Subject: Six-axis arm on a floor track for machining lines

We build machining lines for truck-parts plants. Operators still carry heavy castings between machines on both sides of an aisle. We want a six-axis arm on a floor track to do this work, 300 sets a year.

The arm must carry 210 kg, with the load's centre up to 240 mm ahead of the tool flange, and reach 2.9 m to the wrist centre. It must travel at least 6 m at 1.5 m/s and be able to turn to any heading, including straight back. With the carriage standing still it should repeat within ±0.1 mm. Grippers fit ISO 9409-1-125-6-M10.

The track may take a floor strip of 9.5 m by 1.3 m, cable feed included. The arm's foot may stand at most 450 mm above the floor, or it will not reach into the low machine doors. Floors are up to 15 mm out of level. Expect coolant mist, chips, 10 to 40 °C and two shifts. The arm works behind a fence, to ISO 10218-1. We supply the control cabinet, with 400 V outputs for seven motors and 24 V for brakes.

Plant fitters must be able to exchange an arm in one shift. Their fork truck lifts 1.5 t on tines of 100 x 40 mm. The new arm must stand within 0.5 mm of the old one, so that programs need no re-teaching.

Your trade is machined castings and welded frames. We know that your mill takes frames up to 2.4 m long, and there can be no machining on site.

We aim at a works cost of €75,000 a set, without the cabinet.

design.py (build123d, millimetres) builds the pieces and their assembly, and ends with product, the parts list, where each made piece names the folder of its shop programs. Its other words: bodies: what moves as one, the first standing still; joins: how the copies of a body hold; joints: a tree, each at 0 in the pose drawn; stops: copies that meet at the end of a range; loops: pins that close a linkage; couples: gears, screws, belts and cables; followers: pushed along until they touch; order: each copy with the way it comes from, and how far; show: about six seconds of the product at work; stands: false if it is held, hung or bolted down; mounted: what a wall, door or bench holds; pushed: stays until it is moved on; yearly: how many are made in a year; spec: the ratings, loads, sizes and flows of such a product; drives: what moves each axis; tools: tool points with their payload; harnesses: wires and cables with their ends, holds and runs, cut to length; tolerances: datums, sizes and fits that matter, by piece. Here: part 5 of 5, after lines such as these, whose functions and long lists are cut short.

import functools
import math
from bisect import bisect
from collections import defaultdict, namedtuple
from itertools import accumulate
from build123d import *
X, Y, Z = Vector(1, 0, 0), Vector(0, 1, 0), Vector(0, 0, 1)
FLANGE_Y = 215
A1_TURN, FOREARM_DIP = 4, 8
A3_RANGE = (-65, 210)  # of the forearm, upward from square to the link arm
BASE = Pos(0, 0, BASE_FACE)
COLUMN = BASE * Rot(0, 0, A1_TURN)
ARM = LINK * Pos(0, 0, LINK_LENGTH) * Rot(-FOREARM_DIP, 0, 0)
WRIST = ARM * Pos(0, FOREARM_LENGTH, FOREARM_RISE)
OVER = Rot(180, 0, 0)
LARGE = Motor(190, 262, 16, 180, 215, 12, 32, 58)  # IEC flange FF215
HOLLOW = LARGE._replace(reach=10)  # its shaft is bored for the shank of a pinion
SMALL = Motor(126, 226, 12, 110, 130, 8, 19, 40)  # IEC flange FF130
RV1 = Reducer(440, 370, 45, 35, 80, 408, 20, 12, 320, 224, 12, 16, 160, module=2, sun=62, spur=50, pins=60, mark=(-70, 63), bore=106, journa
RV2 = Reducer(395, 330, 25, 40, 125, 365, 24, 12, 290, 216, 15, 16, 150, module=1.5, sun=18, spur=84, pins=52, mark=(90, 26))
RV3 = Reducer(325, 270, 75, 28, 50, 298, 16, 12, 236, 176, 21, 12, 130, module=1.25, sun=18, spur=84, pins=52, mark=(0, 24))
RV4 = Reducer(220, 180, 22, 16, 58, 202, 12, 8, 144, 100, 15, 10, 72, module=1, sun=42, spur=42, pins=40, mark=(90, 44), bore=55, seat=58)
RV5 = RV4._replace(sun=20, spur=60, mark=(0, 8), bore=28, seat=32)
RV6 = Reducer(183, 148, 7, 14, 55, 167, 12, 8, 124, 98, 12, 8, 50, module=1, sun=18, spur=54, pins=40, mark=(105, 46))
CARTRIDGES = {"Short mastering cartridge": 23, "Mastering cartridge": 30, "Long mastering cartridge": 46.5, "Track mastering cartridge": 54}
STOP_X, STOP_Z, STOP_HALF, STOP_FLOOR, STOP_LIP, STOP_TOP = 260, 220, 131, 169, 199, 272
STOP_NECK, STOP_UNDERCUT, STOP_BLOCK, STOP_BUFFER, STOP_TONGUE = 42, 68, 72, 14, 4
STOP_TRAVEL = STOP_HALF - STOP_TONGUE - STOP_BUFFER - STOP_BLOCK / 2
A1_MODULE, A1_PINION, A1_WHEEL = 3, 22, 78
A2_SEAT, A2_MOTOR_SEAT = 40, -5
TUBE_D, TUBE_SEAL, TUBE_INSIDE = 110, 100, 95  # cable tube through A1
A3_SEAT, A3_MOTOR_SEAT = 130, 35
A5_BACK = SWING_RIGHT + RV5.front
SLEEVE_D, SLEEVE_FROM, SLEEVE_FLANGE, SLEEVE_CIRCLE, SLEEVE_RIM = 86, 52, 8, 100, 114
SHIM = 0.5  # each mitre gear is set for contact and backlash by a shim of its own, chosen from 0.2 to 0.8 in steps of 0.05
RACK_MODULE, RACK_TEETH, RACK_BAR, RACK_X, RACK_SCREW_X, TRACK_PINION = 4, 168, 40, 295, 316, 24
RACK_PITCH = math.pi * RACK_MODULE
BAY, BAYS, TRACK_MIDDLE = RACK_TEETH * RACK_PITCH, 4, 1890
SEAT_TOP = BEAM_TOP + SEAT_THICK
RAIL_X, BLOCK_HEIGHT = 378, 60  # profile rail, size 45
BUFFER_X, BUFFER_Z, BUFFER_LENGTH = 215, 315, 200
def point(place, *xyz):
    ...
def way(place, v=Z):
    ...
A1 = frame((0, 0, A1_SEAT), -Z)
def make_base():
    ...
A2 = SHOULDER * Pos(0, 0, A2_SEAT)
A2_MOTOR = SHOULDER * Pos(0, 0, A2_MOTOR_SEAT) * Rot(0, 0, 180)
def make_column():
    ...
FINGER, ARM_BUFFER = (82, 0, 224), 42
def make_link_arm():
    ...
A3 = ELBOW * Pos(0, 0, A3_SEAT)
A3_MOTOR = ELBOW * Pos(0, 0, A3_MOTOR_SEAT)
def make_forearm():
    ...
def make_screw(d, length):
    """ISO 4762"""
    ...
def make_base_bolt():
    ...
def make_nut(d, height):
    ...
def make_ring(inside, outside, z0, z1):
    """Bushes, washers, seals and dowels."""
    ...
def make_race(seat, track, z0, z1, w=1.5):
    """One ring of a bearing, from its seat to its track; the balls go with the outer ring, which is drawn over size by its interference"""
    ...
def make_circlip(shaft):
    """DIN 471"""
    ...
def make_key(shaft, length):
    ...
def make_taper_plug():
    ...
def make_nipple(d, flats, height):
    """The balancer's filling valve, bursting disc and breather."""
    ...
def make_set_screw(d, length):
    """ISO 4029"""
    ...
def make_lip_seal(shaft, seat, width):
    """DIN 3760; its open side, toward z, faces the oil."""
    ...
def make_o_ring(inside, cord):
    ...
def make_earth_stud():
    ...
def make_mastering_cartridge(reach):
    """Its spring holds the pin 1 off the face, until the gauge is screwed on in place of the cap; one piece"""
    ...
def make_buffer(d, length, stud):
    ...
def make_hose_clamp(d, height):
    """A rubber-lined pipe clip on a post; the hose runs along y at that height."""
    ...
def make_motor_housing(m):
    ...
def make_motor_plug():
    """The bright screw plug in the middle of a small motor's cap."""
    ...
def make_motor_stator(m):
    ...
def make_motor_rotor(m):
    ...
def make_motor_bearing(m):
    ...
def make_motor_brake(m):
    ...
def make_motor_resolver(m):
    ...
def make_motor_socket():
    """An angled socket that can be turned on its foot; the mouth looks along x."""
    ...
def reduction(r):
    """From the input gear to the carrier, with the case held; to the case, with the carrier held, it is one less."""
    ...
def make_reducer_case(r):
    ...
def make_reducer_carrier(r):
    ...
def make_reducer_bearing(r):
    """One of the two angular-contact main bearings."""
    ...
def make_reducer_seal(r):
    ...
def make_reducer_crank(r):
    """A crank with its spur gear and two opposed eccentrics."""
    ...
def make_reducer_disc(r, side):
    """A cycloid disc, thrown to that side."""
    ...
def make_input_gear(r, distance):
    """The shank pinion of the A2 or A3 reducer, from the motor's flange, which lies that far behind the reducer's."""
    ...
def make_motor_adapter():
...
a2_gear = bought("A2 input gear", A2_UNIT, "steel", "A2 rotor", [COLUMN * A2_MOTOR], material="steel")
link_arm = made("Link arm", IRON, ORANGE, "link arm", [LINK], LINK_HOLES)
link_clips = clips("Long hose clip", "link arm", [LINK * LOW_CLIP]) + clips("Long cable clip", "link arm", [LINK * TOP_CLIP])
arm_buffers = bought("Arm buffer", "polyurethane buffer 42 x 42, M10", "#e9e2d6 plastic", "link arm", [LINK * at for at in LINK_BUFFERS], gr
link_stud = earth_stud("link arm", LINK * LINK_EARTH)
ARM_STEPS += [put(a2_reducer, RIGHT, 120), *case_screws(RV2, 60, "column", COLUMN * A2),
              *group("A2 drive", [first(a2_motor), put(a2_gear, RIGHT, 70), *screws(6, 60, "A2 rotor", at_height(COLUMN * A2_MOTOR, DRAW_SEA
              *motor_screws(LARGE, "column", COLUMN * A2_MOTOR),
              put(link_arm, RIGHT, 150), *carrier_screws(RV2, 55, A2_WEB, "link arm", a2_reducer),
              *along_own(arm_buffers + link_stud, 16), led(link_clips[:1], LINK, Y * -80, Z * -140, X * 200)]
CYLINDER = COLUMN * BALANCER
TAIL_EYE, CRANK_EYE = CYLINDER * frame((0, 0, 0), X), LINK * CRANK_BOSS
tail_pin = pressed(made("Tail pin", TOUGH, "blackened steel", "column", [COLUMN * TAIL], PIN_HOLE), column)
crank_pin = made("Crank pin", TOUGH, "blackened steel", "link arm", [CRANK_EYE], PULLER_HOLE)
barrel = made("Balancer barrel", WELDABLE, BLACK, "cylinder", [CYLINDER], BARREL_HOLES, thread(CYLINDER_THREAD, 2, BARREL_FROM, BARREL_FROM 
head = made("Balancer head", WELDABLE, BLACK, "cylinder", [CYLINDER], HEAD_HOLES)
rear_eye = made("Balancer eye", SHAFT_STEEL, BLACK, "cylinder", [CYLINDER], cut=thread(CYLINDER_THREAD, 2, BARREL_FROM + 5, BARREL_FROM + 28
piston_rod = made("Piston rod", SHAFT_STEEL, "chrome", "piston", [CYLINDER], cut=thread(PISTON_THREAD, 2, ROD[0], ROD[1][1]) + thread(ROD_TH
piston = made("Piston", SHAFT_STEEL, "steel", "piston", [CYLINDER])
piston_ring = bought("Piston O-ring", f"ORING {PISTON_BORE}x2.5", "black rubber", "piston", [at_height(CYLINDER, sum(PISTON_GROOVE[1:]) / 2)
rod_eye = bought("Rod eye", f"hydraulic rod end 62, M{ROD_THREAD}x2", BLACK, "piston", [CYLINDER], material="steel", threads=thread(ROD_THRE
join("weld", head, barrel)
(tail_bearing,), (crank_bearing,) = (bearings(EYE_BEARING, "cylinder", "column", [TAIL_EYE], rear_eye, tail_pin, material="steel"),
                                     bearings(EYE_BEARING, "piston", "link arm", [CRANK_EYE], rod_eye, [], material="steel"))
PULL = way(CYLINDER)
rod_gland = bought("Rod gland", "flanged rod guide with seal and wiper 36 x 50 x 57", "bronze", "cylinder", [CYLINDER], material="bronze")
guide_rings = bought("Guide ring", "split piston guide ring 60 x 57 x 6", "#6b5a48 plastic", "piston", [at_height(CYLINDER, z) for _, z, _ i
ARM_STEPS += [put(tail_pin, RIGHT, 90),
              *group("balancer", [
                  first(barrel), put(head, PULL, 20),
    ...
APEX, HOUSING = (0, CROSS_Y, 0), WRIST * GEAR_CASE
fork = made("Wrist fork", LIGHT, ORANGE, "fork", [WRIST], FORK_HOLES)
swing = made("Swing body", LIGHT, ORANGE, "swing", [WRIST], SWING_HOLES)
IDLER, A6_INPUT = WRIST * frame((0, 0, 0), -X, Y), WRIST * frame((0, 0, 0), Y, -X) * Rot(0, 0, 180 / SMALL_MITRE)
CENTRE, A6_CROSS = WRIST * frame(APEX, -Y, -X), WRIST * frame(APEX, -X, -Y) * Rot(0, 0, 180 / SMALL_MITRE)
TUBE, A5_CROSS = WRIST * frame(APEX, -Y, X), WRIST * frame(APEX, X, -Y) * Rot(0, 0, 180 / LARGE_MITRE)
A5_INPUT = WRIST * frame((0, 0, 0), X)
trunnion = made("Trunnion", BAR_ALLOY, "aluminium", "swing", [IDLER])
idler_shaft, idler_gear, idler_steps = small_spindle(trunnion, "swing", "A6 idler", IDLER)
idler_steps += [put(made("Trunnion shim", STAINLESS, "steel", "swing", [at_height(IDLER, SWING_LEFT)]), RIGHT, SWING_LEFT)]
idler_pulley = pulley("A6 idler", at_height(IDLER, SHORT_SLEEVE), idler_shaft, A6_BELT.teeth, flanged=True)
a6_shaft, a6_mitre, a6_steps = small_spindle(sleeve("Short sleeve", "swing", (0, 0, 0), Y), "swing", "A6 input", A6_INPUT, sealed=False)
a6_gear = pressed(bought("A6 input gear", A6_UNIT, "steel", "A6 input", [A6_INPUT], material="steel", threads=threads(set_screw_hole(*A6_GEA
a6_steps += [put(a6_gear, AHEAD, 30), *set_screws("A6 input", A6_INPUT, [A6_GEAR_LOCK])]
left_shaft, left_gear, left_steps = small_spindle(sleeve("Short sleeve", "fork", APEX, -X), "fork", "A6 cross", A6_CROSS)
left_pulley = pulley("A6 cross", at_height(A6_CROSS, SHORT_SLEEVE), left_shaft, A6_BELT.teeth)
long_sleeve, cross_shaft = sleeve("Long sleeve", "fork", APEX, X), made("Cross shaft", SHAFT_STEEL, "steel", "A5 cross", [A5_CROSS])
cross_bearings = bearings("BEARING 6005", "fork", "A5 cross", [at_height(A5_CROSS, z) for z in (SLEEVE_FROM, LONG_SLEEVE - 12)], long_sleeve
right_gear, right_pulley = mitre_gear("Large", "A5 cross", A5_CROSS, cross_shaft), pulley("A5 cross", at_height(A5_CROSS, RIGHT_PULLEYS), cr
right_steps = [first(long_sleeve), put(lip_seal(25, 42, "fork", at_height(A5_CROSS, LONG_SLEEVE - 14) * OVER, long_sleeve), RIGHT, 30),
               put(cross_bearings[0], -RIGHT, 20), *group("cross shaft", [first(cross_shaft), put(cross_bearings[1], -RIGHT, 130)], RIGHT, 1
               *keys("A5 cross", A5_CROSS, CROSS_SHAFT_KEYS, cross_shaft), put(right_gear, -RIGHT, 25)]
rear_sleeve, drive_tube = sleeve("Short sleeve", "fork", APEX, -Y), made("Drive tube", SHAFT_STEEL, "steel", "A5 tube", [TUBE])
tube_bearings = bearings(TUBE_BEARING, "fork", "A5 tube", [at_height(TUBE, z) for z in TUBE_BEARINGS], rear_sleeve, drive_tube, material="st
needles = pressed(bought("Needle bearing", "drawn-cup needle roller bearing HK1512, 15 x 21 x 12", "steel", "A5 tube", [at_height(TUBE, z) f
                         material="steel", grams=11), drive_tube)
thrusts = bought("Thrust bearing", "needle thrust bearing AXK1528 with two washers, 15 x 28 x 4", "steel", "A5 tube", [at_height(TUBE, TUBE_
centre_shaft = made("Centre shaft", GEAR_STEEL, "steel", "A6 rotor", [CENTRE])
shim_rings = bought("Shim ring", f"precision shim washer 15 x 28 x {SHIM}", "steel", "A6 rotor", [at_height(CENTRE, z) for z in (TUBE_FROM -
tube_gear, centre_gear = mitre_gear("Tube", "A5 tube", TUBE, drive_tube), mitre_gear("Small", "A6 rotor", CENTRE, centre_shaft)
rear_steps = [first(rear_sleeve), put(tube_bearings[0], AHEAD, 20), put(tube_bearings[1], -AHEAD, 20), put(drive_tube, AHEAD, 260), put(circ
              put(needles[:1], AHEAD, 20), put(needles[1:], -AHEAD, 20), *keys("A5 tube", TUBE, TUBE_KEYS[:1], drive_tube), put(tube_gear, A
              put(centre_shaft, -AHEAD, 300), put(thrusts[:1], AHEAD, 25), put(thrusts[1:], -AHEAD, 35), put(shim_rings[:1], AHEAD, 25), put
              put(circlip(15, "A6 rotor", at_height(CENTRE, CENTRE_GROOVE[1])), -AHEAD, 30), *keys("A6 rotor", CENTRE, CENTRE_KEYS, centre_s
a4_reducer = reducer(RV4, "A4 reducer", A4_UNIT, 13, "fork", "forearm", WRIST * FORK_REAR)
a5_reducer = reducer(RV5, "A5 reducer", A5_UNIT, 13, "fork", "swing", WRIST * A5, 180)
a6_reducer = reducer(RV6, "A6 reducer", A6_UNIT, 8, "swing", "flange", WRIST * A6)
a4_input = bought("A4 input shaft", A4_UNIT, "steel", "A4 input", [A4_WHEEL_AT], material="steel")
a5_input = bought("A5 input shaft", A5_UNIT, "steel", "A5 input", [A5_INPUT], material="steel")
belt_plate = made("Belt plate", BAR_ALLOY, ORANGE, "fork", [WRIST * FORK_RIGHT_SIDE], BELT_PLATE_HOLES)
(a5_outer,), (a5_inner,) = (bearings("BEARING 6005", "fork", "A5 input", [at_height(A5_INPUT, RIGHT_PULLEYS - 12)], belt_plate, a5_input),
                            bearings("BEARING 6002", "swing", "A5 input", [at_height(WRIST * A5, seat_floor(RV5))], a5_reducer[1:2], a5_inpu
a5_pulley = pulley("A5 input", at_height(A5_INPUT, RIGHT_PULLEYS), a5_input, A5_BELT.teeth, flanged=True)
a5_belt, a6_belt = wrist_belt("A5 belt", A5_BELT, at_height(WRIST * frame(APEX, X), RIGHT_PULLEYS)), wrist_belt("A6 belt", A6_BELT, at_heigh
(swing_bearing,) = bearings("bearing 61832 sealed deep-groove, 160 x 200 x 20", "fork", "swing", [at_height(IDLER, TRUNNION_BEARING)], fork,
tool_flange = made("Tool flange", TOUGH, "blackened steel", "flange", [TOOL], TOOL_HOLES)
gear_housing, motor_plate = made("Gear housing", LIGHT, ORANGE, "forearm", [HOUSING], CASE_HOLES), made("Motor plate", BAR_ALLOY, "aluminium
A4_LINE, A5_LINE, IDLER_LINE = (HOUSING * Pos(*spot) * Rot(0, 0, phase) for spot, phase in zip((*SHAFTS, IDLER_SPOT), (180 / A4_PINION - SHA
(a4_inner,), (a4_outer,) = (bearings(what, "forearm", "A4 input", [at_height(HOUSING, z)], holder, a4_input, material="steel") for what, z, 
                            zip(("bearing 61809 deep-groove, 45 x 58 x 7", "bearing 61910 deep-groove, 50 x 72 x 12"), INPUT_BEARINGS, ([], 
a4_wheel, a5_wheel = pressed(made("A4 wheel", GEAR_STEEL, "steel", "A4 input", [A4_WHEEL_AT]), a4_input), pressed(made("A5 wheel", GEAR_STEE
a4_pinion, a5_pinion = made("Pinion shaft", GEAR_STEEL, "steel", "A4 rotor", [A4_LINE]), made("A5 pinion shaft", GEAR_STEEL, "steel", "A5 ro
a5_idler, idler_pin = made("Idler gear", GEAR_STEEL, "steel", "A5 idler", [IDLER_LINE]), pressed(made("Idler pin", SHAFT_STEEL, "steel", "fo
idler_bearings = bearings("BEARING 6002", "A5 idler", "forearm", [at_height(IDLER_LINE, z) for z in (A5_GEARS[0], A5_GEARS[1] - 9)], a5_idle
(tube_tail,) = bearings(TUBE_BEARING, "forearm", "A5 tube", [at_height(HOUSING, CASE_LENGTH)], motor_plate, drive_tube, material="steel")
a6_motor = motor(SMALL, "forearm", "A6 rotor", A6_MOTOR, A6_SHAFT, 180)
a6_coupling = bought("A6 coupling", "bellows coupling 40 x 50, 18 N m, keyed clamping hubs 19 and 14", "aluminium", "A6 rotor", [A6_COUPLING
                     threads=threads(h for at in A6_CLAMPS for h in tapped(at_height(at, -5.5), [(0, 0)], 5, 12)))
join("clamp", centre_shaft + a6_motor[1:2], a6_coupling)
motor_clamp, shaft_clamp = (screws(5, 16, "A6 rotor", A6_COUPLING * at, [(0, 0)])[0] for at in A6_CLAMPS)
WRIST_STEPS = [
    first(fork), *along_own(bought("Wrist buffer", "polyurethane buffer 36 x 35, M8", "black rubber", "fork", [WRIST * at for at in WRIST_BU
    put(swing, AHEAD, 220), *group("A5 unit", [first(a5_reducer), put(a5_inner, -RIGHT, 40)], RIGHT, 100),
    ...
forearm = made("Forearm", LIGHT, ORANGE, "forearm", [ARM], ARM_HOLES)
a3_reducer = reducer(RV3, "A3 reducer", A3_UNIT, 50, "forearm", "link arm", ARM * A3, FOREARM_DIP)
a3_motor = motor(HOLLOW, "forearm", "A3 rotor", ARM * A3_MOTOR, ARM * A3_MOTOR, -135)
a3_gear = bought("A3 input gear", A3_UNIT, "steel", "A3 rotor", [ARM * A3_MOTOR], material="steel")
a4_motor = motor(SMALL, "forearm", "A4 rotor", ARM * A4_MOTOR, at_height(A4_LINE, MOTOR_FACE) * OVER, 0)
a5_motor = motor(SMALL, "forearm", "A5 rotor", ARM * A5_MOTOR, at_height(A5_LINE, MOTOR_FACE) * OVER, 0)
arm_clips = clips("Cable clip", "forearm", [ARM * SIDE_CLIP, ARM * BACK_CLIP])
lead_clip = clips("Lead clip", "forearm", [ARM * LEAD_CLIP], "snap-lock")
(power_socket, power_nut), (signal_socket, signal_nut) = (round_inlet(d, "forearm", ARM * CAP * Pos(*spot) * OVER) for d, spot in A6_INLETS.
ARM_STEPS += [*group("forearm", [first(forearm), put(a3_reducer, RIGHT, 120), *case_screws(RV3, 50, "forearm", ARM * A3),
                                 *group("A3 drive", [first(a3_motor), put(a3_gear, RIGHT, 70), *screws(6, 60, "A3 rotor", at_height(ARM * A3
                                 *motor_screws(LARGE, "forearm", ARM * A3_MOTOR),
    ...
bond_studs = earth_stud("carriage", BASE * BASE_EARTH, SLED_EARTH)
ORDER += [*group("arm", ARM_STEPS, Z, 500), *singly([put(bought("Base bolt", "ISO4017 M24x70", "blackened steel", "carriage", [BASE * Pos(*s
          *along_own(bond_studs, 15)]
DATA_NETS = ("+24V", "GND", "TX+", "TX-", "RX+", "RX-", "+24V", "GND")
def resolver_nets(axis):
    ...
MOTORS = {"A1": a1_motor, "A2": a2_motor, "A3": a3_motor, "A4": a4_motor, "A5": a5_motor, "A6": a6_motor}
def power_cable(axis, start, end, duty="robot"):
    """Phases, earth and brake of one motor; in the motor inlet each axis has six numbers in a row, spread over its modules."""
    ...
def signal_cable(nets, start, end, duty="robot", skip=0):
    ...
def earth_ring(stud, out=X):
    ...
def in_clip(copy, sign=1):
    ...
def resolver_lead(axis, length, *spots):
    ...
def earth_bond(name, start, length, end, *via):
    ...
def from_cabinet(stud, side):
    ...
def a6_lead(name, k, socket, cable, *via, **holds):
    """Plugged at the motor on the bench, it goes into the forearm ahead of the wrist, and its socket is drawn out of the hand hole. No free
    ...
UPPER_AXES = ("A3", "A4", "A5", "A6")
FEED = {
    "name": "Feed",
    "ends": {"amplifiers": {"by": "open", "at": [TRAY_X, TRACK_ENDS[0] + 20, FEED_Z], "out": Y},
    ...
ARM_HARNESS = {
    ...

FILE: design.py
    "cables": [*(power_cable(axis, "inlet", f"{axis} power") for axis in MOTORS), signal_cable(DATA_NETS, "data", "data board"),
               *(signal_cable(resolver_nets(axis), f"{axis} board", f"{axis} signal") for axis in UPPER_AXES)]}
HARNESSES = [FEED, earth_bond("Bed earth", from_cabinet(earth_studs[0], X), 122, earth_ring(earth_studs[0])),
             earth_bond("Tray earth", from_cabinet(tray_studs[0], -Y), 122, earth_ring(tray_studs[0], -Y)),
             earth_bond("Tray link", earth_ring(tray_studs[1], Y), 245, earth_ring(tray_studs[2], -Y)),
             earth_bond("Base earth", earth_ring(bond_studs[0], Vector(1, -2).normalized()), 212, earth_ring(bond_studs[1], Vector(-1, 0, 2).normalized()), (245, -450, 410)), ARM_HARNESS,
             a6_lead("A6 power lead", 0, power_socket, power_cable("A6", "cover", "motor"), 152, "wall", 85, wall=in_clip(lead_clip[0])),
             a6_lead("A6 signal lead", 1, signal_socket, signal_cable(resolver_nets("A6"), "cover", "motor"), 140),
             resolver_lead("A1", 300, (-125, -300, 740), (-120, -220, 830)), resolver_lead("A2", 715, (-150, -330, 745), (-195, -100, 760), (-260, 150, 790))]


if __name__ == "__main__":
    assembly = Compound(children=[
        *placed("Cross tie", make_cross_tie()),  # Cross tie
        *placed("Beam", make_beam()),  # Beam
        *placed("Rail seat", make_rail_seat()),  # Rail seat
        *placed("Rack", make_rack()),  # Rack
        *placed("Deck sheet", make_deck_sheet()),  # Deck sheet
        *placed("Feed deck sheet", make_feed_deck_sheet()),  # Feed deck sheet
        *placed("Cable tray", make_cable_tray()),  # Cable tray
        *placed("Trough wall", make_trough_wall()),  # Trough wall
        *placed("Carriage plate", make_carriage_plate()),  # Carriage plate
        *placed("Track pinion", make_track_pinion()),  # Track pinion
        *placed("End plate", make_end_plate()),  # End plate
        *placed("Rail guard", make_rail_guard()),  # Rail guard
        *placed("Riser", make_riser()),  # Riser
        *placed("Adapter plate", make_adapter_plate()),  # Adapter plate
        *placed("Column", make_column()),  # Column
        *placed("A1 pinion", make_a1_pinion()),  # A1 pinion
        *placed("Cable tube", make_cable_tube()),  # Cable tube
        *placed("Base", make_base()),  # Base
        *placed("Fork loop", make_fork_loop()),  # Fork loop
        *placed("Connector panel", make_connector_panel()),  # Connector panel
        *placed("Motor adapter", make_motor_adapter()),  # Motor adapter
        *placed("Converter board", make_converter_board()),  # Converter board
        *placed("Hose bracket", make_hose_bracket()),  # Hose bracket
        *placed("Converter box", make_converter_box()),  # Converter box
        *placed("Link arm", make_link_arm()),  # Link arm
        *placed("Tail pin", make_tail_pin()),  # Tail pin
        *placed("Crank pin", make_crank_pin()),  # Crank pin
        *placed("Balancer barrel", make_balancer_barrel()),  # Balancer barrel
        *placed("Balancer head", make_balancer_head()),  # Balancer head
        *placed("Balancer eye", make_balancer_eye()),  # Balancer eye
        *placed("Piston rod", make_piston_rod()),  # Piston rod
        *placed("Piston", make_piston()),  # Piston
        *placed("Wrist fork", make_wrist_fork()),  # Wrist fork
        *placed("Swing body", make_swing_body()),  # Swing body
        *placed("Trunnion", make_trunnion()),  # Trunnion
        *placed("Mitre shaft", make_mitre_shaft()),  # Mitre shaft
        *placed("Short sleeve", make_short_sleeve()),  # Short sleeve
        *placed("Long sleeve", make_long_sleeve()),  # Long sleeve
        *placed("Cross shaft", make_cross_shaft()),  # Cross shaft
        *placed("Drive tube", make_drive_tube()),  # Drive tube
        *placed("Centre shaft", make_centre_shaft()),  # Centre shaft
        *placed("Tool flange", make_tool_flange()),  # Tool flange
        *placed("Gear housing", make_gear_housing()),  # Gear housing
        *placed("Motor plate", make_motor_plate()),  # Motor plate
        *placed("A4 wheel", make_a4_wheel()),  # A4 wheel
        *placed("Pinion shaft", make_pinion_shaft()),  # Pinion shaft
        *placed("A5 pinion shaft", make_a5_pinion_shaft()),  # A5 pinion shaft
        *placed("A5 wheel", make_a5_wheel()),  # A5 wheel
        *placed("Idler gear", make_idler_gear()),  # Idler gear
        *placed("Idler pin", make_idler_pin()),  # Idler pin
        *placed("Clamp ring", make_clamp_ring()),  # Clamp ring
        *placed("Belt plate", make_belt_plate()),  # Belt plate
        *placed("Right cover", make_right_cover()),  # Right cover
        *placed("Left cover", make_left_cover()),  # Left cover
        *placed("Coupling sleeve", make_coupling_sleeve()),  # Coupling sleeve
        *placed("Forearm", make_forearm()),  # Forearm
        *placed("Drive shaft", make_drive_shaft()),  # Drive shaft
        *placed("Converter lid", make_converter_lid()),  # Converter lid
        *placed("Socket cover", make_socket_cover()),  # Socket cover
        *placed("Stop slider", make_stop_slider()),  # Stop slider
        *placed("Stop rod", make_stop_rod()),  # Stop rod
        *placed("Stop anchor", make_stop_anchor()),  # Stop anchor
        *placed("Sleeve shim", make_sleeve_shim()),  # Sleeve shim
        *placed("Trunnion shim", make_trunnion_shim()),  # Trunnion shim
        *placed("Beam flange", make_beam_flange()),  # Beam flange
        *placed("Glide bar", make_glide_bar()),  # Glide bar
        *placed("Jack block", make_jack_block()),  # Jack block
        *placed("Levelling foot", make_levelling_foot()),  # Levelling foot
        *placed("Guide rail", make_guide_rail(-BAY / 2)),  # Guide rail
        *placed("End rail", make_guide_rail(3)),  # End rail
        *placed("Floor clip", make_hose_clamp(*CLIPS["Floor clip"])),  # Floor clip
        *placed("Lock nut", make_nut(20, 18)),  # Lock nut
        *placed("Nut M12", make_nut(12, 10.8)),  # Nut M12
        *placed("Nut M24x2", make_nut(24, 21.5)),  # Nut M24x2
        *placed("Nut M8", make_nut(8, 6.8)),  # Nut M8
        *placed("Lubricator", make_lubricator()),  # Lubricator
        *placed("Felt pinion axle", make_felt_axle()),  # Felt pinion axle
        *placed("Felt pinion", make_felt_pinion()),  # Felt pinion
        *placed("Long dowel", make_pin(*LONG_DOWEL)),  # Long dowel
        *placed("Locating pin", make_locating_pin()),  # Locating pin
        *placed("Diamond pin", make_diamond_pin()),  # Diamond pin
        *placed("Guide block", make_guide_block()),  # Guide block
        *placed("Gearbox case", make_gearbox_case()),  # Gearbox case
        *placed("Gearbox output", make_gearbox_output()),  # Gearbox output
        *placed("Gearbox input", make_gearbox_input()),  # Gearbox input
        *placed("Large motor housing", make_motor_housing(LARGE)),  # Large motor housing
        *placed("Large motor rotor", make_motor_rotor(LARGE)),  # Large motor rotor
        *placed("Large motor stator", make_motor_stator(LARGE)),  # Large motor stator
        *placed("Large motor brake", make_motor_brake(LARGE)),  # Large motor brake
        *placed("Large motor resolver", make_motor_resolver(LARGE)),  # Large motor resolver
        *placed("Large motor bearing", make_motor_bearing(LARGE)),  # Large motor bearing
        *placed("Large motor socket", make_motor_socket()),  # Large motor socket
        *placed("Arm motor housing", make_motor_housing(HOLLOW)),  # Arm motor housing
        *placed("Arm motor rotor", make_motor_rotor(HOLLOW)),  # Arm motor rotor
        *placed("Arm motor stator", make_motor_stator(HOLLOW)),  # Arm motor stator
        *placed("Arm motor brake", make_motor_brake(HOLLOW)),  # Arm motor brake
        *placed("Arm motor resolver", make_motor_resolver(HOLLOW)),  # Arm motor resolver
        *placed("Arm motor bearing", make_motor_bearing(HOLLOW)),  # Arm motor bearing
        *placed("Arm motor socket", make_motor_socket()),  # Arm motor socket
        *placed("Track buffer", make_buffer(100, BUFFER_LENGTH, 12)),  # Track buffer
        *placed("Feed clip", make_hose_clamp(*CLIPS["Feed clip"])),  # Feed clip
        *placed("Inlet clip", make_hose_clamp(*CLIPS["Inlet clip"])),  # Inlet clip
        *placed("Earth stud", make_earth_stud()),  # Earth stud
        *placed("Energy chain", make_energy_chain()),  # Energy chain
        *placed("Chain bracket", make_chain_bracket()),  # Chain bracket
        *placed("A1 reducer case", make_reducer_case(RV1)),  # A1 reducer case
        *placed("A1 reducer carrier", make_reducer_carrier(RV1)),  # A1 reducer carrier
        *placed("A1 reducer main bearing", make_reducer_bearing(RV1)),  # A1 reducer main bearing
        *placed("A1 reducer lip seal", make_reducer_seal(RV1)),  # A1 reducer lip seal
        *placed("A1 reducer crank", make_reducer_crank(RV1)),  # A1 reducer crank
        *placed("A1 reducer first disc", make_reducer_disc(RV1, 1)),  # A1 reducer first disc
        *placed("A1 reducer second disc", make_reducer_disc(RV1, -1)),  # A1 reducer second disc
        *placed("A1 centre gear", make_a1_centre_gear()),  # A1 centre gear
        *placed("Bearing 61821 outer ring", make_race(130.03, 116, 0, 13)),  # Bearing 61821 outer ring
        *placed("Bearing 61821 inner ring", make_race(105, 116, 0, 13)),  # Bearing 61821 inner ring
        *placed("Riser clip", make_hose_clamp(*CLIPS["Riser clip"])),  # Riser clip
        *placed("Hose clip", make_hose_clamp(*CLIPS["Hose clip"])),  # Hose clip
        *placed("Motor inlet", make_motor_inlet()),  # Motor inlet
        *placed("Data inlet", make_round_inlet(20)),  # Data inlet
        *placed("Power inlet", make_round_inlet(25)),  # Power inlet
        *placed("Taper plug", make_taper_plug()),  # Taper plug
        *placed("Lip seal", make_lip_seal(TUBE_SEAL, RV1.pilot, 12)),  # Lip seal
        *placed("Lip seal 20", make_lip_seal(20, 36, 7)),  # Lip seal 20
        *placed("Lip seal 25", make_lip_seal(25, 42, 7)),  # Lip seal 25
        *placed("Lip seal 30", make_lip_seal(30, 42, 7)),  # Lip seal 30
        *placed("Base bolt", make_base_bolt()),  # Base bolt
        *placed("Data inlet nut", make_inlet_nut(20)),  # Data inlet nut
        *placed("Power inlet nut", make_inlet_nut(25)),  # Power inlet nut
        *placed("Short mastering cartridge", make_mastering_cartridge(CARTRIDGES["Short mastering cartridge"])),  # Short mastering cartridge
        *placed("Mastering cartridge", make_mastering_cartridge(CARTRIDGES["Mastering cartridge"])),  # Mastering cartridge
        *placed("Long mastering cartridge", make_mastering_cartridge(CARTRIDGES["Long mastering cartridge"])),  # Long mastering cartridge
        *placed("Track mastering cartridge", make_mastering_cartridge(CARTRIDGES["Track mastering cartridge"])),  # Track mastering cartridge
        *placed("Set screw M5x5", make_set_screw(5, 5)),  # Set screw M5x5
        *placed("Cable gland", make_cable_gland()),  # Cable gland
        *placed("Short hose clip", make_hose_clamp(*CLIPS["Short hose clip"])),  # Short hose clip
        *placed("Board spacer", make_board_spacer()),  # Board spacer
        *placed("A2 reducer case", make_reducer_case(RV2)),  # A2 reducer case
        *placed("A2 reducer carrier", make_reducer_carrier(RV2)),  # A2 reducer carrier
        *placed("A2 reducer main bearing", make_reducer_bearing(RV2)),  # A2 reducer main bearing
        *placed("A2 reducer lip seal", make_reducer_seal(RV2)),  # A2 reducer lip seal
        *placed("A2 reducer crank", make_reducer_crank(RV2)),  # A2 reducer crank
        *placed("A2 reducer first disc", make_reducer_disc(RV2, 1)),  # A2 reducer first disc
        *placed("A2 reducer second disc", make_reducer_disc(RV2, -1)),  # A2 reducer second disc
        *placed("A2 input gear", make_input_gear(RV2, A2_SEAT - A2_MOTOR_SEAT)),  # A2 input gear
        *placed("Long hose clip", make_hose_clamp(*CLIPS["Long hose clip"])),  # Long hose clip
        *placed("Long cable clip", make_hose_clamp(*CLIPS["Long cable clip"])),  # Long cable clip
        *placed("Arm buffer", make_buffer(42, ARM_BUFFER, 10)),  # Arm buffer
        *placed("Wrist buffer", make_buffer(36, 35, 8)),  # Wrist buffer
        *placed("Stop buffer", make_ring(STOP_WAIST - 1, 38, 0, STOP_BUFFER)),  # Stop buffer
        *placed("Rod eye", make_rod_eye()),  # Rod eye
        *placed("Bearing GE40 outer ring", make_race(62.05, 50, -11, 11)),  # Bearing GE40 outer ring
        *placed("Bearing GE40 inner ring", make_race(40, 50, -14, 14)),  # Bearing GE40 inner ring
        *placed("Rod gland", make_rod_gland()),  # Rod gland

        *placed("Piston seal", make_ring(SEAL_GROOVE[0] - 0.5, CYLINDER_BORE + 0.7, SEAL_GROOVE[1] + 0.5, SEAL_GROOVE[2] - 0.5)),  # Piston seal
        *placed("Bellows", make_bellows()),  # Bellows
        *placed("Accumulator", make_accumulator()),  # Accumulator
        *placed("Pressure gauge", make_pressure_gauge()),  # Pressure gauge
        *placed("Bursting disc", make_nipple(16, 22, 12)),  # Bursting disc
        *placed("Gland O-ring", make_o_ring(GLAND_D - 4, 2.5)),  # Gland O-ring
        *placed("Piston O-ring", make_o_ring(PISTON_BORE, 2.5)),  # Piston O-ring
        *placed("Guide ring", make_guide_ring()),  # Guide ring
        *placed("Pin spacer", make_ring(40.1, 48, 14, 22)),  # Pin spacer
        *placed("Filling valve", make_nipple(16, 22, 24)),  # Filling valve
        *placed("Breather", make_nipple(10, 13, 8)),  # Breather
        *placed("Set screw M10x16", make_set_screw(10, 16)),  # Set screw M10x16
        *placed("End washer", make_ring(13, 48, 14, 20)),  # End washer
        *placed("Bearing 6005 outer ring", make_race(47.02, 32, 0, 12)),  # Bearing 6005 outer ring
        *placed("Bearing 6005 inner ring", make_race(25, 32, 0, 12)),  # Bearing 6005 inner ring
        *placed("Small mitre", make_small_mitre()),  # Small mitre
        *placed("Key 5x5x10", make_key(14, 10)),  # Key 5x5x10
        *placed("Key 5x5x16", make_key(14, 16)),  # Key 5x5x16
        *placed("Key 6x6x16", make_key(19, 16)),  # Key 6x6x16
        *placed("Pulley 40", make_pulley(A6_BELT.teeth, False)),  # Pulley 40
        *placed("Flanged pulley 40", make_pulley(A6_BELT.teeth, True)),  # Flanged pulley 40
        *placed("Pulley 60", make_pulley(A5_BELT.teeth, False)),  # Pulley 60
        *placed("Flanged pulley 60", make_pulley(A5_BELT.teeth, True)),  # Flanged pulley 60
        *placed("Pulley screw", make_set_screw(5, 6)),  # Pulley screw
        *placed("A6 input gear", make_a6_input_gear()),  # A6 input gear
        *placed("Large mitre", make_large_mitre(22)),  # Large mitre
        *placed("Tube mitre", make_large_mitre(36)),  # Tube mitre
        *placed("Key 8x7x16", make_key(25, 16)),  # Key 8x7x16
        *placed("Key 10x8x16", make_key(36, 16)),  # Key 10x8x16
        *placed("Key 14x9x18", make_key(50, 18)),  # Key 14x9x18
        *placed("Needle bearing", make_ring(15.03, 21.02, 0, 12)),  # Needle bearing
        *placed("Thrust bearing", make_ring(15.1, 28, 0, THRUST - 0.05)),  # Thrust bearing
        *placed("Shim ring", make_ring(15.05, 28, 0, SHIM)),  # Shim ring
        *placed("Circlip 15", make_circlip(15)),  # Circlip 15
        *placed("Circlip 30", make_circlip(30)),  # Circlip 30
        *placed("Circlip 50", make_circlip(50)),  # Circlip 50
        *placed("A4 reducer case", make_reducer_case(RV4)),  # A4 reducer case
        *placed("A4 reducer carrier", make_reducer_carrier(RV4)),  # A4 reducer carrier
        *placed("A4 reducer main bearing", make_reducer_bearing(RV4)),  # A4 reducer main bearing
        *placed("A4 reducer lip seal", make_reducer_seal(RV4)),  # A4 reducer lip seal
        *placed("A4 reducer crank", make_reducer_crank(RV4)),  # A4 reducer crank
        *placed("A4 reducer first disc", make_reducer_disc(RV4, 1)),  # A4 reducer first disc
        *placed("A4 reducer second disc", make_reducer_disc(RV4, -1)),  # A4 reducer second disc
        *placed("A5 reducer case", make_reducer_case(RV5)),  # A5 reducer case
        *placed("A5 reducer carrier", make_reducer_carrier(RV5)),  # A5 reducer carrier
        *placed("A5 reducer main bearing", make_reducer_bearing(RV5)),  # A5 reducer main bearing
        *placed("A5 reducer lip seal", make_reducer_seal(RV5)),  # A5 reducer lip seal
        *placed("A5 reducer crank", make_reducer_crank(RV5)),  # A5 reducer crank
        *placed("A5 reducer first disc", make_reducer_disc(RV5, 1)),  # A5 reducer first disc
        *placed("A5 reducer second disc", make_reducer_disc(RV5, -1)),  # A5 reducer second disc
        *placed("A6 reducer case", make_reducer_case(RV6)),  # A6 reducer case
        *placed("A6 reducer carrier", make_reducer_carrier(RV6)),  # A6 reducer carrier
        *placed("A6 reducer main bearing", make_reducer_bearing(RV6)),  # A6 reducer main bearing
        *placed("A6 reducer lip seal", make_reducer_seal(RV6)),  # A6 reducer lip seal
        *placed("A6 reducer crank", make_reducer_crank(RV6)),  # A6 reducer crank
        *placed("A6 reducer first disc", make_reducer_disc(RV6, 1)),  # A6 reducer first disc
        *placed("A6 reducer second disc", make_reducer_disc(RV6, -1)),  # A6 reducer second disc
        *placed("A4 input shaft", make_a4_input_shaft()),  # A4 input shaft
        *placed("A5 input shaft", make_a5_input_shaft()),  # A5 input shaft
        *placed("A5 belt", make_belt(A5_BELT)),  # A5 belt
        *placed("A6 belt", make_belt(A6_BELT)),  # A6 belt
        *placed("Wheel spacer", make_ring(50.1, 56, INPUT_BEARINGS[1] + 12, A4_GEARS[0])),  # Wheel spacer
        *placed("Bearing 6002 outer ring", make_race(32.02, 20.4, 0, 9, 1)),  # Bearing 6002 outer ring
        *placed("Bearing 6002 inner ring", make_race(15, 20.4, 0, 9, 1)),  # Bearing 6002 inner ring
        *placed("Bearing 61906 outer ring", make_race(47.02, 37, 0, 9, 1)),  # Bearing 61906 outer ring
        *placed("Bearing 61906 inner ring", make_race(30, 37, 0, 9, 1)),  # Bearing 61906 inner ring
        *placed("Bearing 61809 outer ring", make_race(57.98, 51, 0, 7, 1)),  # Bearing 61809 outer ring
        *placed("Bearing 61809 inner ring", make_race(45, 51, 0, 7, 1)),  # Bearing 61809 inner ring
        *placed("Bearing 61910 outer ring", make_race(72.03, 59, 0, 12)),  # Bearing 61910 outer ring
        *placed("Bearing 61910 inner ring", make_race(50, 59, 0, 12)),  # Bearing 61910 inner ring
        *placed("Bearing 61832 outer ring", make_race(200.03, 178, 0, 20)),  # Bearing 61832 outer ring
        *placed("Bearing 61832 inner ring", make_race(160, 178, 0, 20)),  # Bearing 61832 inner ring
        *placed("Small motor housing", make_motor_housing(SMALL)),  # Small motor housing
        *placed("Small motor rotor", make_motor_rotor(SMALL)),  # Small motor rotor
        *placed("Small motor stator", make_motor_stator(SMALL)),  # Small motor stator
        *placed("Small motor brake", make_motor_brake(SMALL)),  # Small motor brake
        *placed("Small motor resolver", make_motor_resolver(SMALL)),  # Small motor resolver
        *placed("Small motor bearing", make_motor_bearing(SMALL)),  # Small motor bearing
        *placed("Small motor plug", make_motor_plug()),  # Small motor plug
        *placed("Small motor socket", make_motor_socket()),  # Small motor socket
        *placed("A6 coupling", make_a6_coupling()),  # A6 coupling
        *placed("Jaw hub", make_jaw_hub(60)),  # Jaw hub
        *placed("Shaft hub", make_jaw_hub(0)),  # Shaft hub
        *placed("Jaw spider", make_jaw_spider()),  # Jaw spider
        *placed("Roller hub", make_roller_hub()),  # Roller hub
        *placed("Tension roller", make_tension_roller()),  # Tension roller
        *placed("Dowel", make_ring(0, 8, 0, 24)),  # Dowel
        *placed("Bearing 6004 outer ring", make_race(42.02, 27, 0, 12)),  # Bearing 6004 outer ring
        *placed("Bearing 6004 inner ring", make_race(20, 27, 0, 12)),  # Bearing 6004 inner ring
        *placed("A3 reducer case", make_reducer_case(RV3)),  # A3 reducer case
        *placed("A3 reducer carrier", make_reducer_carrier(RV3)),  # A3 reducer carrier
        *placed("A3 reducer main bearing", make_reducer_bearing(RV3)),  # A3 reducer main bearing
        *placed("A3 reducer lip seal", make_reducer_seal(RV3)),  # A3 reducer lip seal
        *placed("A3 reducer crank", make_reducer_crank(RV3)),  # A3 reducer crank
        *placed("A3 reducer first disc", make_reducer_disc(RV3, 1)),  # A3 reducer first disc
        *placed("A3 reducer second disc", make_reducer_disc(RV3, -1)),  # A3 reducer second disc
        *placed("A3 input gear", make_input_gear(RV3, A3_SEAT - A3_MOTOR_SEAT)),  # A3 input gear
        *placed("Cable clip", make_hose_clamp(*CLIPS["Cable clip"])),  # Cable clip
        *placed("Lead clip", make_hose_clamp(*CLIPS["Lead clip"])),  # Lead clip
        *placed("Lid gasket", make_lid_gasket()),  # Lid gasket
        *placed("Screw M6x12", make_screw(6, 12)),  # Screw M6x12
        *placed("Screw M12x40", make_screw(12, 40)),  # Screw M12x40
        *placed("Screw M12x60", make_screw(12, 60)),  # Screw M12x60
        *placed("Screw M10x50", make_screw(10, 50)),  # Screw M10x50
        *placed("Screw M16x80", make_screw(16, 80)),  # Screw M16x80
        *placed("Screw M10x30", make_screw(10, 30)),  # Screw M10x30
        *placed("Screw M12x35", make_screw(12, 35)),  # Screw M12x35
        *placed("Screw M8x16", make_screw(8, 16)),  # Screw M8x16
        *placed("Screw M12x55", make_screw(12, 55)),  # Screw M12x55
        *placed("Screw M16x55", make_screw(16, 55)),  # Screw M16x55
        *placed("Screw M12x25", make_screw(12, 25)),  # Screw M12x25
        *placed("Screw M4x10", make_screw(4, 10)),  # Screw M4x10
        *placed("Screw M6x16", make_screw(6, 16)),  # Screw M6x16
        *placed("Screw M8x25", make_screw(8, 25)),  # Screw M8x25
        *placed("Screw M3x6", make_screw(3, 6)),  # Screw M3x6
        *placed("Screw M8x30", make_screw(8, 30)),  # Screw M8x30
        *placed("Screw M6x45", make_screw(6, 45)),  # Screw M6x45
        *placed("Screw M6x20", make_screw(6, 20)),  # Screw M6x20
        *placed("Screw M5x20", make_screw(5, 20)),  # Screw M5x20
        *placed("Screw M12x50", make_screw(12, 50)),  # Screw M12x50
        *placed("Screw M12x45", make_screw(12, 45)),  # Screw M12x45
        *placed("Screw M5x16", make_screw(5, 16)),  # Screw M5x16
        *placed("Screw M5x30", make_screw(5, 30)),  # Screw M5x30
        *placed("Screw M6x50", make_screw(6, 50)),  # Screw M6x50
        *placed("Screw M6x60", make_screw(6, 60)),  # Screw M6x60
        *placed("Screw M8x100", make_screw(8, 100)),  # Screw M8x100
        *placed("Screw M10x40", make_screw(10, 40)),  # Screw M10x40
        *placed("Screw M10x45", make_screw(10, 45)),  # Screw M10x45
    ])


def hinge(name, on, moves, place, axis=None, span=None):
    return {"name": name, "type": "hinge", "on": on, "moves": moves, "at": place.position, "axis": axis or way(place), **({"range": span} if span else {})}


def shaft_joint(name, on, place):
    return hinge(name, on, name, place)


def couple(follows, drive, follower, driver, **how):
    return {"follows": follows, "drive": drive, "between": [follower[0], driver[0]], **how}


def drive(joint, unit, rated, peak, speed, **more):
    return {"joint": joint, "by": [unit[2], unit[1]], "rated": rated, "peak": peak, "speed": speed, "brake": True, **more}


product = {
    "name": "Six-axis arm, 210 kg, on a floor track",
    "yearly": 300,
    "pieces": PIECES,
    "bodies": BODIES,
    "joins": JOINS,
    # The buffers of A1, A2, A3 and A5 stand just beyond these ranges.
    "joints": [
        {"name": "track", "type": "slide", "on": "frame", "moves": "carriage", "at": [RAIL_X, 0, SEAT_TOP + 25], "axis": Y, "range": TRAVEL},
        hinge("A1", "carriage", "column", COLUMN * A1, Z, [-185 - A1_TURN, 185 - A1_TURN]),
        hinge("A2", "column", "link arm", COLUMN * A2, -RIGHT, [-50, 85]),
        hinge("A3", "link arm", "forearm", ARM * A3, -RIGHT, [-end - FOREARM_DIP for end in A3_RANGE[::-1]]),
        hinge("A4", "forearm", "fork", WRIST * FORK_REAR, AHEAD, [-350, 350]),
        hinge("A5", "fork", "swing", WRIST * A5, -RIGHT, [-125, 125]),
        hinge("A6", "swing", "flange", WRIST * A6, AHEAD, [-350, 350]),
        {"name": "drag stop", "type": "slide", "on": "carriage", "moves": "drag stop", "at": point(BASE, STOP_X, 0, STOP_FLOOR + 9), "axis": Y, "range": [-STOP_TRAVEL, STOP_TRAVEL]},
        hinge("balancer pivot", "column", "cylinder", TAIL_EYE),
        {"name": "balancer stroke", "type": "slide", "on": "cylinder", "moves": "piston", "at": point(CYLINDER, 0, 0, HEAD_FROM), "axis": PULL},
        shaft_joint("track pinion", "carriage", GEARBOX), shaft_joint("track rotor", "carriage", TRACK_MOTOR), shaft_joint("felt pinion", "carriage", at_height(LUBRICATOR, sum(FELT_SPAN) / 2) * OVER),
        shaft_joint("A1 gear", "column", COLUMN * A1), shaft_joint("A1 rotor", "column", A1_SHAFT),
        shaft_joint("A2 rotor", "column", COLUMN * A2_MOTOR), shaft_joint("A3 rotor", "forearm", ARM * A3_MOTOR),
        shaft_joint("A4 input", "forearm", HOUSING), shaft_joint("A4 rotor", "forearm", at_height(A4_LINE, PLATE_END)),
        shaft_joint("A5 input", "fork", at_height(A5_INPUT, A5_BACK)), shaft_joint("A5 cross", "fork", at_height(A5_CROSS, SLEEVE_FROM)),
        shaft_joint("A5 tube", "fork", at_height(TUBE, SLEEVE_FROM)), shaft_joint("A5 idler", "forearm", at_height(IDLER_LINE, A5_GEARS[0])),
        shaft_joint("A5 rotor", "forearm", at_height(A5_LINE, PLATE_END)),
        shaft_joint("A6 input", "swing", at_height(A6_INPUT, SLEEVE_FROM)), shaft_joint("A6 idler", "swing", at_height(IDLER, SLEEVE_FROM)),
        shaft_joint("A6 cross", "fork", at_height(A6_CROSS, SLEEVE_FROM)), shaft_joint("A6 rotor", "fork", at_height(CENTRE, SLEEVE_FROM))],
    "loops": [{"between": ["piston", "link arm"], "at": CRANK_EYE.position, "axis": RIGHT}],

    "stops": [{"joint": "track", "at": end, "between": [sled[0], buffer]} for end, buffer in zip(TRAVEL, track_buffers[::2])] +
             [{"joint": "drag stop", "at": end, "between": [stop_slider[0], buffer]} for end, buffer in zip((-STOP_TRAVEL, STOP_TRAVEL), stop_buffers)],
    "followers": [{"joint": "drag stop", "between": [stop_slider[0], column[0]], "pushed": True}],
    "couples": [
        couple("track pinion", "track", track_pinion, racks[1:], ratio=-360 / (TRACK_PINION * RACK_PITCH)),  # it runs on all four racks
        couple("track rotor", "track pinion", gearbox[2:], gearbox[1:], ratio=10, unit=True),
        couple("felt pinion", "track pinion", felt_pinion, track_pinion, ratio=-TRACK_PINION / FELT_TEETH),
        couple("A1 gear", "A1", a1_gear, a1_reducer[1:], ratio=-reduction(RV1), unit=True),
        couple("A1 rotor", "A1 gear", a1_pinion, a1_gear, ratio=-A1_WHEEL / A1_PINION),
        couple("A2 rotor", "A2", a2_gear, a2_reducer[1:], ratio=-reduction(RV2), unit=True),
        couple("A3 rotor", "A3", a3_gear, a3_reducer[1:], ratio=reduction(RV3), unit=True),
        couple("A4 input", "A4", a4_input, a4_reducer, ratio=reduction(RV4) - 1, unit=True),
        couple("A4 rotor", "A4 input", a4_pinion, a4_wheel, ratio=-A4_WHEEL / A4_PINION),
        couple("A5 input", "A5", a5_input, a5_reducer[1:], ratio=-reduction(RV5), unit=True),
        couple("A5 cross", "A5 input", right_pulley, a5_pulley, belt=a5_belt[0]),
        couple("A5 tube", "A5 cross", tube_gear, right_gear, ratio=-1),
        couple("A5 idler", "A5 tube", a5_idler, a5_wheel, ratio=-A5_WHEEL / A5_IDLER),
        couple("A5 rotor", "A5 idler", a5_pinion, a5_idler, ratio=-A5_IDLER / A5_PINION),
        couple("A6 input", "A6", a6_gear, a6_reducer[1:], ratio=reduction(RV6), unit=True),
        couple("A6 idler", "A6 input", idler_gear, a6_mitre, ratio=-1),
        couple("A6 cross", "A6 idler", left_pulley, idler_pulley, belt=a6_belt[0]),
        couple("A6 rotor", "A6 cross", centre_gear, left_gear, ratio=-1)],
    # Rated: at most the motor's standstill torque x ratio x 0.85, in the wrist x 0.8. Of up to 11350 N m on A2, the balancer leaves its drive about 4900, also when hot.
    # Rated torque and top speed do not come together: the motors' power holds their product down.
    "drives": [drive("track", track_motor, 5300, 12000, 1500), drive("A1", a1_motor, 3900, 9800, 123), drive("A2", a2_motor, 6200, 15000, 115),
               drive("A3", a3_motor, 4900, 12000, 112), drive("A4", a4_motor, 1200, 3000, 179), drive("A5", a5_motor, 1200, 3000, 172, **{"with": "A4"}),
               drive("A6", a6_motor, 600, 1500, 219, **{"with": "A4"})],
    "tools": [{"on": tool_flange[0], "at": point(WRIST, 0, FLANGE_Y, 0), "payload_kg": 210}],  # the load's centre may lie 240 ahead of this point
    "harnesses": HARNESSES,
    "order": ORDER,
    "show": [{"move": {"track": 2600, "A1": 86, "A2": 10, "A3": -8, "A5": 70}, "seconds": 2},
             {"move": {"A2": 42, "A3": -14, "A5": 54, "A6": 90}, "seconds": 1},
             {"move": {"A2": -10, "A3": 0, "A5": 40}, "seconds": 0.8},
             {"move": {"track": -1000, "A1": -94, "A4": 90, "A6": -90}, "seconds": 2.5},
             {"move": {"A2": 38, "A3": -25, "A4": 0, "A5": 69}, "seconds": 1},
             {"move": {"track": 0, "A1": 0, "A2": 0, "A3": 0, "A5": 0, "A6": 0}, "seconds": 1.5}],
    "tolerances": {"together": [["Carriage plate", "Riser"], ["Riser", "Adapter plate"], ["Carriage plate", "Adapter plate"]]},
    "stands": False,
    "mounted": feet + trays,
    # The arm weighs about 1100 kg; carriage and track are an estimate
    "spec": {"grams": 3300000, "volts": 400, "mates": [[tool_flange[0], "PCD 125"]], "loads": [{"in": barrel[0], "bar": 280}]},
}
